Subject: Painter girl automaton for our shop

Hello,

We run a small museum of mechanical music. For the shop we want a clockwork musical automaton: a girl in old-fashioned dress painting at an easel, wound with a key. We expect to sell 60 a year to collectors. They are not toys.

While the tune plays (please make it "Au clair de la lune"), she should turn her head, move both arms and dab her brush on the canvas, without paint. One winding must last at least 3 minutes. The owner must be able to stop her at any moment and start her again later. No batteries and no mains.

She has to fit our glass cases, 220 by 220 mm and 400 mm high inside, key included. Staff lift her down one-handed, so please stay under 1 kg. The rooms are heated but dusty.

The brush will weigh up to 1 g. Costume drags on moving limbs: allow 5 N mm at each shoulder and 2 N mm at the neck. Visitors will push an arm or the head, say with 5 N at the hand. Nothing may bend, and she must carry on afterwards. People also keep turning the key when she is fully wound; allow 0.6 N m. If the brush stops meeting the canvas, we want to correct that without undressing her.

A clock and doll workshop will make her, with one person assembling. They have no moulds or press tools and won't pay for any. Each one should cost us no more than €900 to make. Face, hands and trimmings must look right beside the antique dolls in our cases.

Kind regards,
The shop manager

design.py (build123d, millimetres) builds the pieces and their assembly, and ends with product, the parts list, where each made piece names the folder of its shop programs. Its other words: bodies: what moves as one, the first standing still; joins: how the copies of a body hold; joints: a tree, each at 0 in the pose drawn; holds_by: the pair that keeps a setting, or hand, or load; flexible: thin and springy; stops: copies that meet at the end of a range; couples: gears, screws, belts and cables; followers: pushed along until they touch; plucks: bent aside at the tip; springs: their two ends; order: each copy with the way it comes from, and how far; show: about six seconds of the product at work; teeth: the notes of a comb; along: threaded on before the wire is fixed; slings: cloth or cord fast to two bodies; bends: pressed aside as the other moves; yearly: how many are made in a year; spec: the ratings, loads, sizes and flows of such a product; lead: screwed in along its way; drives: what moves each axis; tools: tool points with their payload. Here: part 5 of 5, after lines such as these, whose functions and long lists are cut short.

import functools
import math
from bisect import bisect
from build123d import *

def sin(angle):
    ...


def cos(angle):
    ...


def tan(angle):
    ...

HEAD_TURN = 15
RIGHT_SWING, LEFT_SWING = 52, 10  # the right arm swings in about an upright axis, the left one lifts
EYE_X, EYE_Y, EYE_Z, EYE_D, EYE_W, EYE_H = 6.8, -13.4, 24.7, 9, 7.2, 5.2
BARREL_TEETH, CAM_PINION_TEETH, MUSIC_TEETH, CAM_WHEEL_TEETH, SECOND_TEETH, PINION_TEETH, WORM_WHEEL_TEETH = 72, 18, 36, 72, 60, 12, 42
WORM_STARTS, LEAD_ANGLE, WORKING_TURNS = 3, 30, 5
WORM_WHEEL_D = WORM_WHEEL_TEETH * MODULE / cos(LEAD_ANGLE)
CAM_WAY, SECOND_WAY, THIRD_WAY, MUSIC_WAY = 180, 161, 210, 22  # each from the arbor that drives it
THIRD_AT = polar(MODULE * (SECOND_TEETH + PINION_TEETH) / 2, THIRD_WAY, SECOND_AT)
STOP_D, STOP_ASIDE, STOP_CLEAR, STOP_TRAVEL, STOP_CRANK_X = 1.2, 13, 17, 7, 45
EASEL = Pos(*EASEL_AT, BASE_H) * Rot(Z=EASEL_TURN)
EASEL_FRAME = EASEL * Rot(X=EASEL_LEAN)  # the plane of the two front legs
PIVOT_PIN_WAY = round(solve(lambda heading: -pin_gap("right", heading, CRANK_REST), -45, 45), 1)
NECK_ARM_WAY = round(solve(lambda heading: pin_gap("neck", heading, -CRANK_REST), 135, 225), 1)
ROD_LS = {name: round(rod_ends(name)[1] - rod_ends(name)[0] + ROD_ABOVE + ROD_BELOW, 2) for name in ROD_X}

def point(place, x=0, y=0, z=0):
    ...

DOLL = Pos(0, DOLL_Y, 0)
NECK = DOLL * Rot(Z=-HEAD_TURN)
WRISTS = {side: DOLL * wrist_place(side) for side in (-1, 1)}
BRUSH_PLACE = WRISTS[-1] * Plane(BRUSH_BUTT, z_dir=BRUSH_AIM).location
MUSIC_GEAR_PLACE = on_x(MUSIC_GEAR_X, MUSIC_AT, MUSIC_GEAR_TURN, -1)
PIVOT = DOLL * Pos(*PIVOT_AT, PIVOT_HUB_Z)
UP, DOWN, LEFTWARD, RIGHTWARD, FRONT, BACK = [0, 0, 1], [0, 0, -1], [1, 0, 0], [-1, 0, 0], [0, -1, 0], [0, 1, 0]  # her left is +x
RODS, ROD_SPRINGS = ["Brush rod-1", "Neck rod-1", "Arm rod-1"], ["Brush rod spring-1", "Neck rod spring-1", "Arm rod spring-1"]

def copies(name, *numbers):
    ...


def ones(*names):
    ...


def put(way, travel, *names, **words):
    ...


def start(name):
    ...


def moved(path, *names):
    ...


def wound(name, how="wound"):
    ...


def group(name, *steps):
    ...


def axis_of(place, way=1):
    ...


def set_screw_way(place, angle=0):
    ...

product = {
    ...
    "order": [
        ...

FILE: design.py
        group("motor", start("Left plate"), put(DOWN, 5, *copies("Motor nut", 1, 2)), put(LEFTWARD, 10, "@governor"), put(RIGHTWARD, 8, "Bracket screw"),
              put(LEFTWARD, 10, "Lever shaft"), put(DOWN, 10, "Lever clip-1"),
              *(put(LEFTWARD, 60, name) for name in ("Short spacer", "@right lever", "Link spacer-1", "@neck lever", "Middle spacer", "@left lever", "Long spacer")),
              {**moved([(3.2, 0, 0), (0, 25, 25)], "@third arbor"), "lead": round(math.pi * WORM_WHEEL_D / tan(LEAD_ANGLE), 1), "at": [0, *THIRD_AT]},
              moved([(2.5, 0, 0), (0, 0, 40)], "@second arbor"), moved([(2.5, 0, 0), (0, 30, 30)], "@camshaft"), moved([(2.5, 0, 0), (0, 60, 0)], "@barrel"),
              put(LEFTWARD, 10, *copies("Pillar", 1, 2, 3)), put(RIGHTWARD, 10, *copies("Pillar screw", 1, 2, 3)),
              put(LEFTWARD, 20, "@right plate"), put(LEFTWARD, 10, *copies("Pillar screw", 4, 5, 6)), put(DOWN, 10, "Lever clip-2"),
              put(LEFTWARD, 15, "Ratchet"), put(LEFTWARD, 10, "Ratchet washer"), put(LEFTWARD, 10, "Ratchet nut"), put(LEFTWARD, 8, "Click bush"), put(LEFTWARD, 8, "Click"), put(LEFTWARD, 8, "Click screw"),
              put(LEFTWARD, 8, "Wire spring-1", "Wire spring-2"), put(LEFTWARD, 8, "Spring screw-1", "Spring screw-2"), put(LEFTWARD, 40, "Stop rod"),
              put([0, cos(MUSIC_WAY), sin(MUSIC_WAY)], 20, "Music gear"), put(LEFTWARD, 20, "@music"), put(set_screw_way(MUSIC_GEAR_PLACE), 30, "Gear set screw")),
        moved([(0, -8, 0), (0, 0, -60)], "@motor"), put(UP, 5, *copies("Deck washer", *range(1, 8))), put(UP, 15, *copies("Motor screw", 1, 2, 3, 4)), put(UP, 15, *copies("Music screw", 1, 2, 3)),
        group("key", start("Key stem"), put(LEFTWARD, 10, "Key bow")), put(LEFTWARD, 45, "@key"), put(LEFTWARD, 20, "Stop knob"), put(DOWN, 25, "Knob screw"),

        put(DOWN, ROD_LS["left"] + 10, *RODS), put(DOWN, 15, *copies("Rod nut", 1, 2, 3)),
        put(UP, 85, "Hip block"), put(UP, 70, *ROD_SPRINGS), put(UP, 8, *copies("Rod pin", 1, 2, 3)), put(RIGHTWARD, 8, "Rod pin screw-1"), put(LEFTWARD, 8, "Rod pin screw-2", "Rod pin screw-3"),
        group("bell cranks", start("Bell crank post"), *(put(LEFTWARD, 18, name) for name in ("Bell crank-1", "Link spacer-2", "Bell crank-2")), put(DOWN, 8, "Post clip")),
        group("crank", start("Shoulder crank"), put(LEFTWARD, 8, "Set collar-1")),
        group("shoulder hub", start("Shoulder hub"), put(set_screw_way(PIVOT, PIVOT_PIN_WAY), 8, "Shoulder pin"), put(UP, 10, "Right arm spring")),
        group("neck hub", start("Neck hub"), put(set_screw_way(DOLL, NECK_ARM_WAY), 8, "Neck arm"), put(set_screw_way(NECK, 270), 8, "Neck stop pin")),
        group("neck screw", start("Neck set screw"), put(set_screw_way(NECK, 270), 6, "Neck lock nut")),
        group("shoulders", start("Shoulder frame"), put(RIGHTWARD, 10, "Shoulder bush"), moved([(0.9, 0, 0), (0, 30, 0)], "@bell cranks"), put(RIGHTWARD, 8, "Post screw"),
              put(RIGHTWARD, 10, "Thrust washer-2"), put(set_screw_way(PIVOT, PIVOT_PIN_WAY + 180), 15, "@shoulder hub"), put(UP, 20, "Right arm wire"), put(BACK, 12, "Shoulder set screw"),
              put(BACK, 30, "@crank"), put(UP, 20, "Set collar-2"), put(LEFTWARD, 25, "Left arm wire"), put(UP, 10, *copies("Collar set screw", 1, 2)),
              put(BACK, 15, "Thrust washer-1"), moved([(5.2, 0, 0), (0, 30, 0)], "@neck hub"), put(UP, 60, "Neck spindle"), put(set_screw_way(NECK, 90), 20, "Neck clip"), put(set_screw_way(NECK, 90), 20, "@neck screw"),
              moved([(-4, 0, 0), (0, 30, 0)], "Left arm spring"), put(BACK, 15, "Neck spring")),
        put(UP, 90, "@shoulders"), put(RIGHTWARD, 12, "Frame screw-1", "Frame screw-2"), put(LEFTWARD, 12, "Frame screw-3", "Frame screw-4"),
        put(UP, 15, "Head nut-1"), put(UP, 15, "Head plug"), put(UP, 10, "Head nut-2"),
        put(FRONT, 30, "Torso front"), put(BACK, 30, "Torso back"), put(FRONT, 15, "Torso screw-1", "Torso screw-2", "Chest screw"), put(BACK, 15, "Torso screw-3", "Torso screw-4"),

        # Velvet, braid and laces are laid on
        *(put(way, 70, f"{garment} {panel}") for garment in ("Bodice", "Petticoat", "Skirt") for panel, way in (("front", FRONT), ("back", BACK))), wound("Hem lace"), wound("Flounce"), wound("Yoke lace"),
        wound("Right arm padding"), wound("Left arm padding"), {"put": ones("Right sleeve"), "along": "Right arm padding-1"}, {"put": ones("Left sleeve"), "along": "Left arm padding-1"},
        wound("Cuff lace-1"), wound("Cuff lace-2"), put(axis_of(WRISTS[-1]), 15, "Right hand"), put(axis_of(WRISTS[1]), 15, "Left hand"), put(axis_of(BRUSH_PLACE), 20, "Brush"),
        group("head", start("Head"), *(moved([point(Rot(Z=-HEAD_TURN), -side * EYE_X, -EYE_Y), (0, 0, 40)], f"Eye-{k}") for k, side in ((1, -1), (2, 1))), put(UP, 10, "Crown cap")),
        put(UP, 20, "@head"), wound("Neck scarf", "tied"), put(UP, 50, "Wig"), put(set_screw_way(NECK, 90), 60, "Bonnet"), wound("Bonnet lace"),

        put(UP, 15, *copies("Easel dowel", 1, 2, 3)),
        group("canvas", start("Canvas"), put(axis_of(EASEL_FRAME * Rot(X=90)), 10, "Canvas backing")),
        group("easel", start("Easel wedge"), put(set_screw_way(EASEL, 180), 15, "Near easel leg"), put(set_screw_way(EASEL), 15, "Far easel leg"),
              put(axis_of(EASEL_FRAME, -1), 10, "Wedge dowel"), put(axis_of(EASEL_FRAME, -1), 15, "Rear easel leg"),
              put(axis_of(EASEL_FRAME * Rot(X=-90)), 10, "Easel ledge", "Easel retainer"), put(axis_of(EASEL_FRAME * Rot(X=-90)), 20, "@canvas")),
        # Last, the rods' nuts are set from below: the brush arm's to the first click at which the brush meets the canvas
        put(UP, 10, "@easel"), wound("Braid"), put(DOWN, 10, "Bottom cover"), put(DOWN, 20, *copies("Cover screw", 1, 2, 3, 4)),
    ],
    "show": [
        {"move": {"stop": STOP_TRAVEL}, "seconds": 0.4},
        {"move": {"key": 360}, "seconds": 1},
        {"move": {"stop": 0}, "seconds": 0.4},
        {"move": {"barrel": 360 * CAM_PINION_TEETH / BARREL_TEETH}, "seconds": 6, "steady": True},
    ],
    "spec": {
        "grams": 680,
        "size": [None, None, 350],
        # The spring is rated in N mm at the end of its run
        "work": [{"drive": "barrel", "by": "spring", "out": out, "travel": travel, "newtons": torque, "rated": 140}
                 for out, travel, torque in (("right shoulder", RIGHT_SWING, 5), ("left shoulder", LEFT_SWING, 5), ("neck", 2 * HEAD_TURN, 2))],
        "loads": [{"joint": "key", "newton_metres": 0.6}],  # a hand that goes on winding a full spring
    },
}
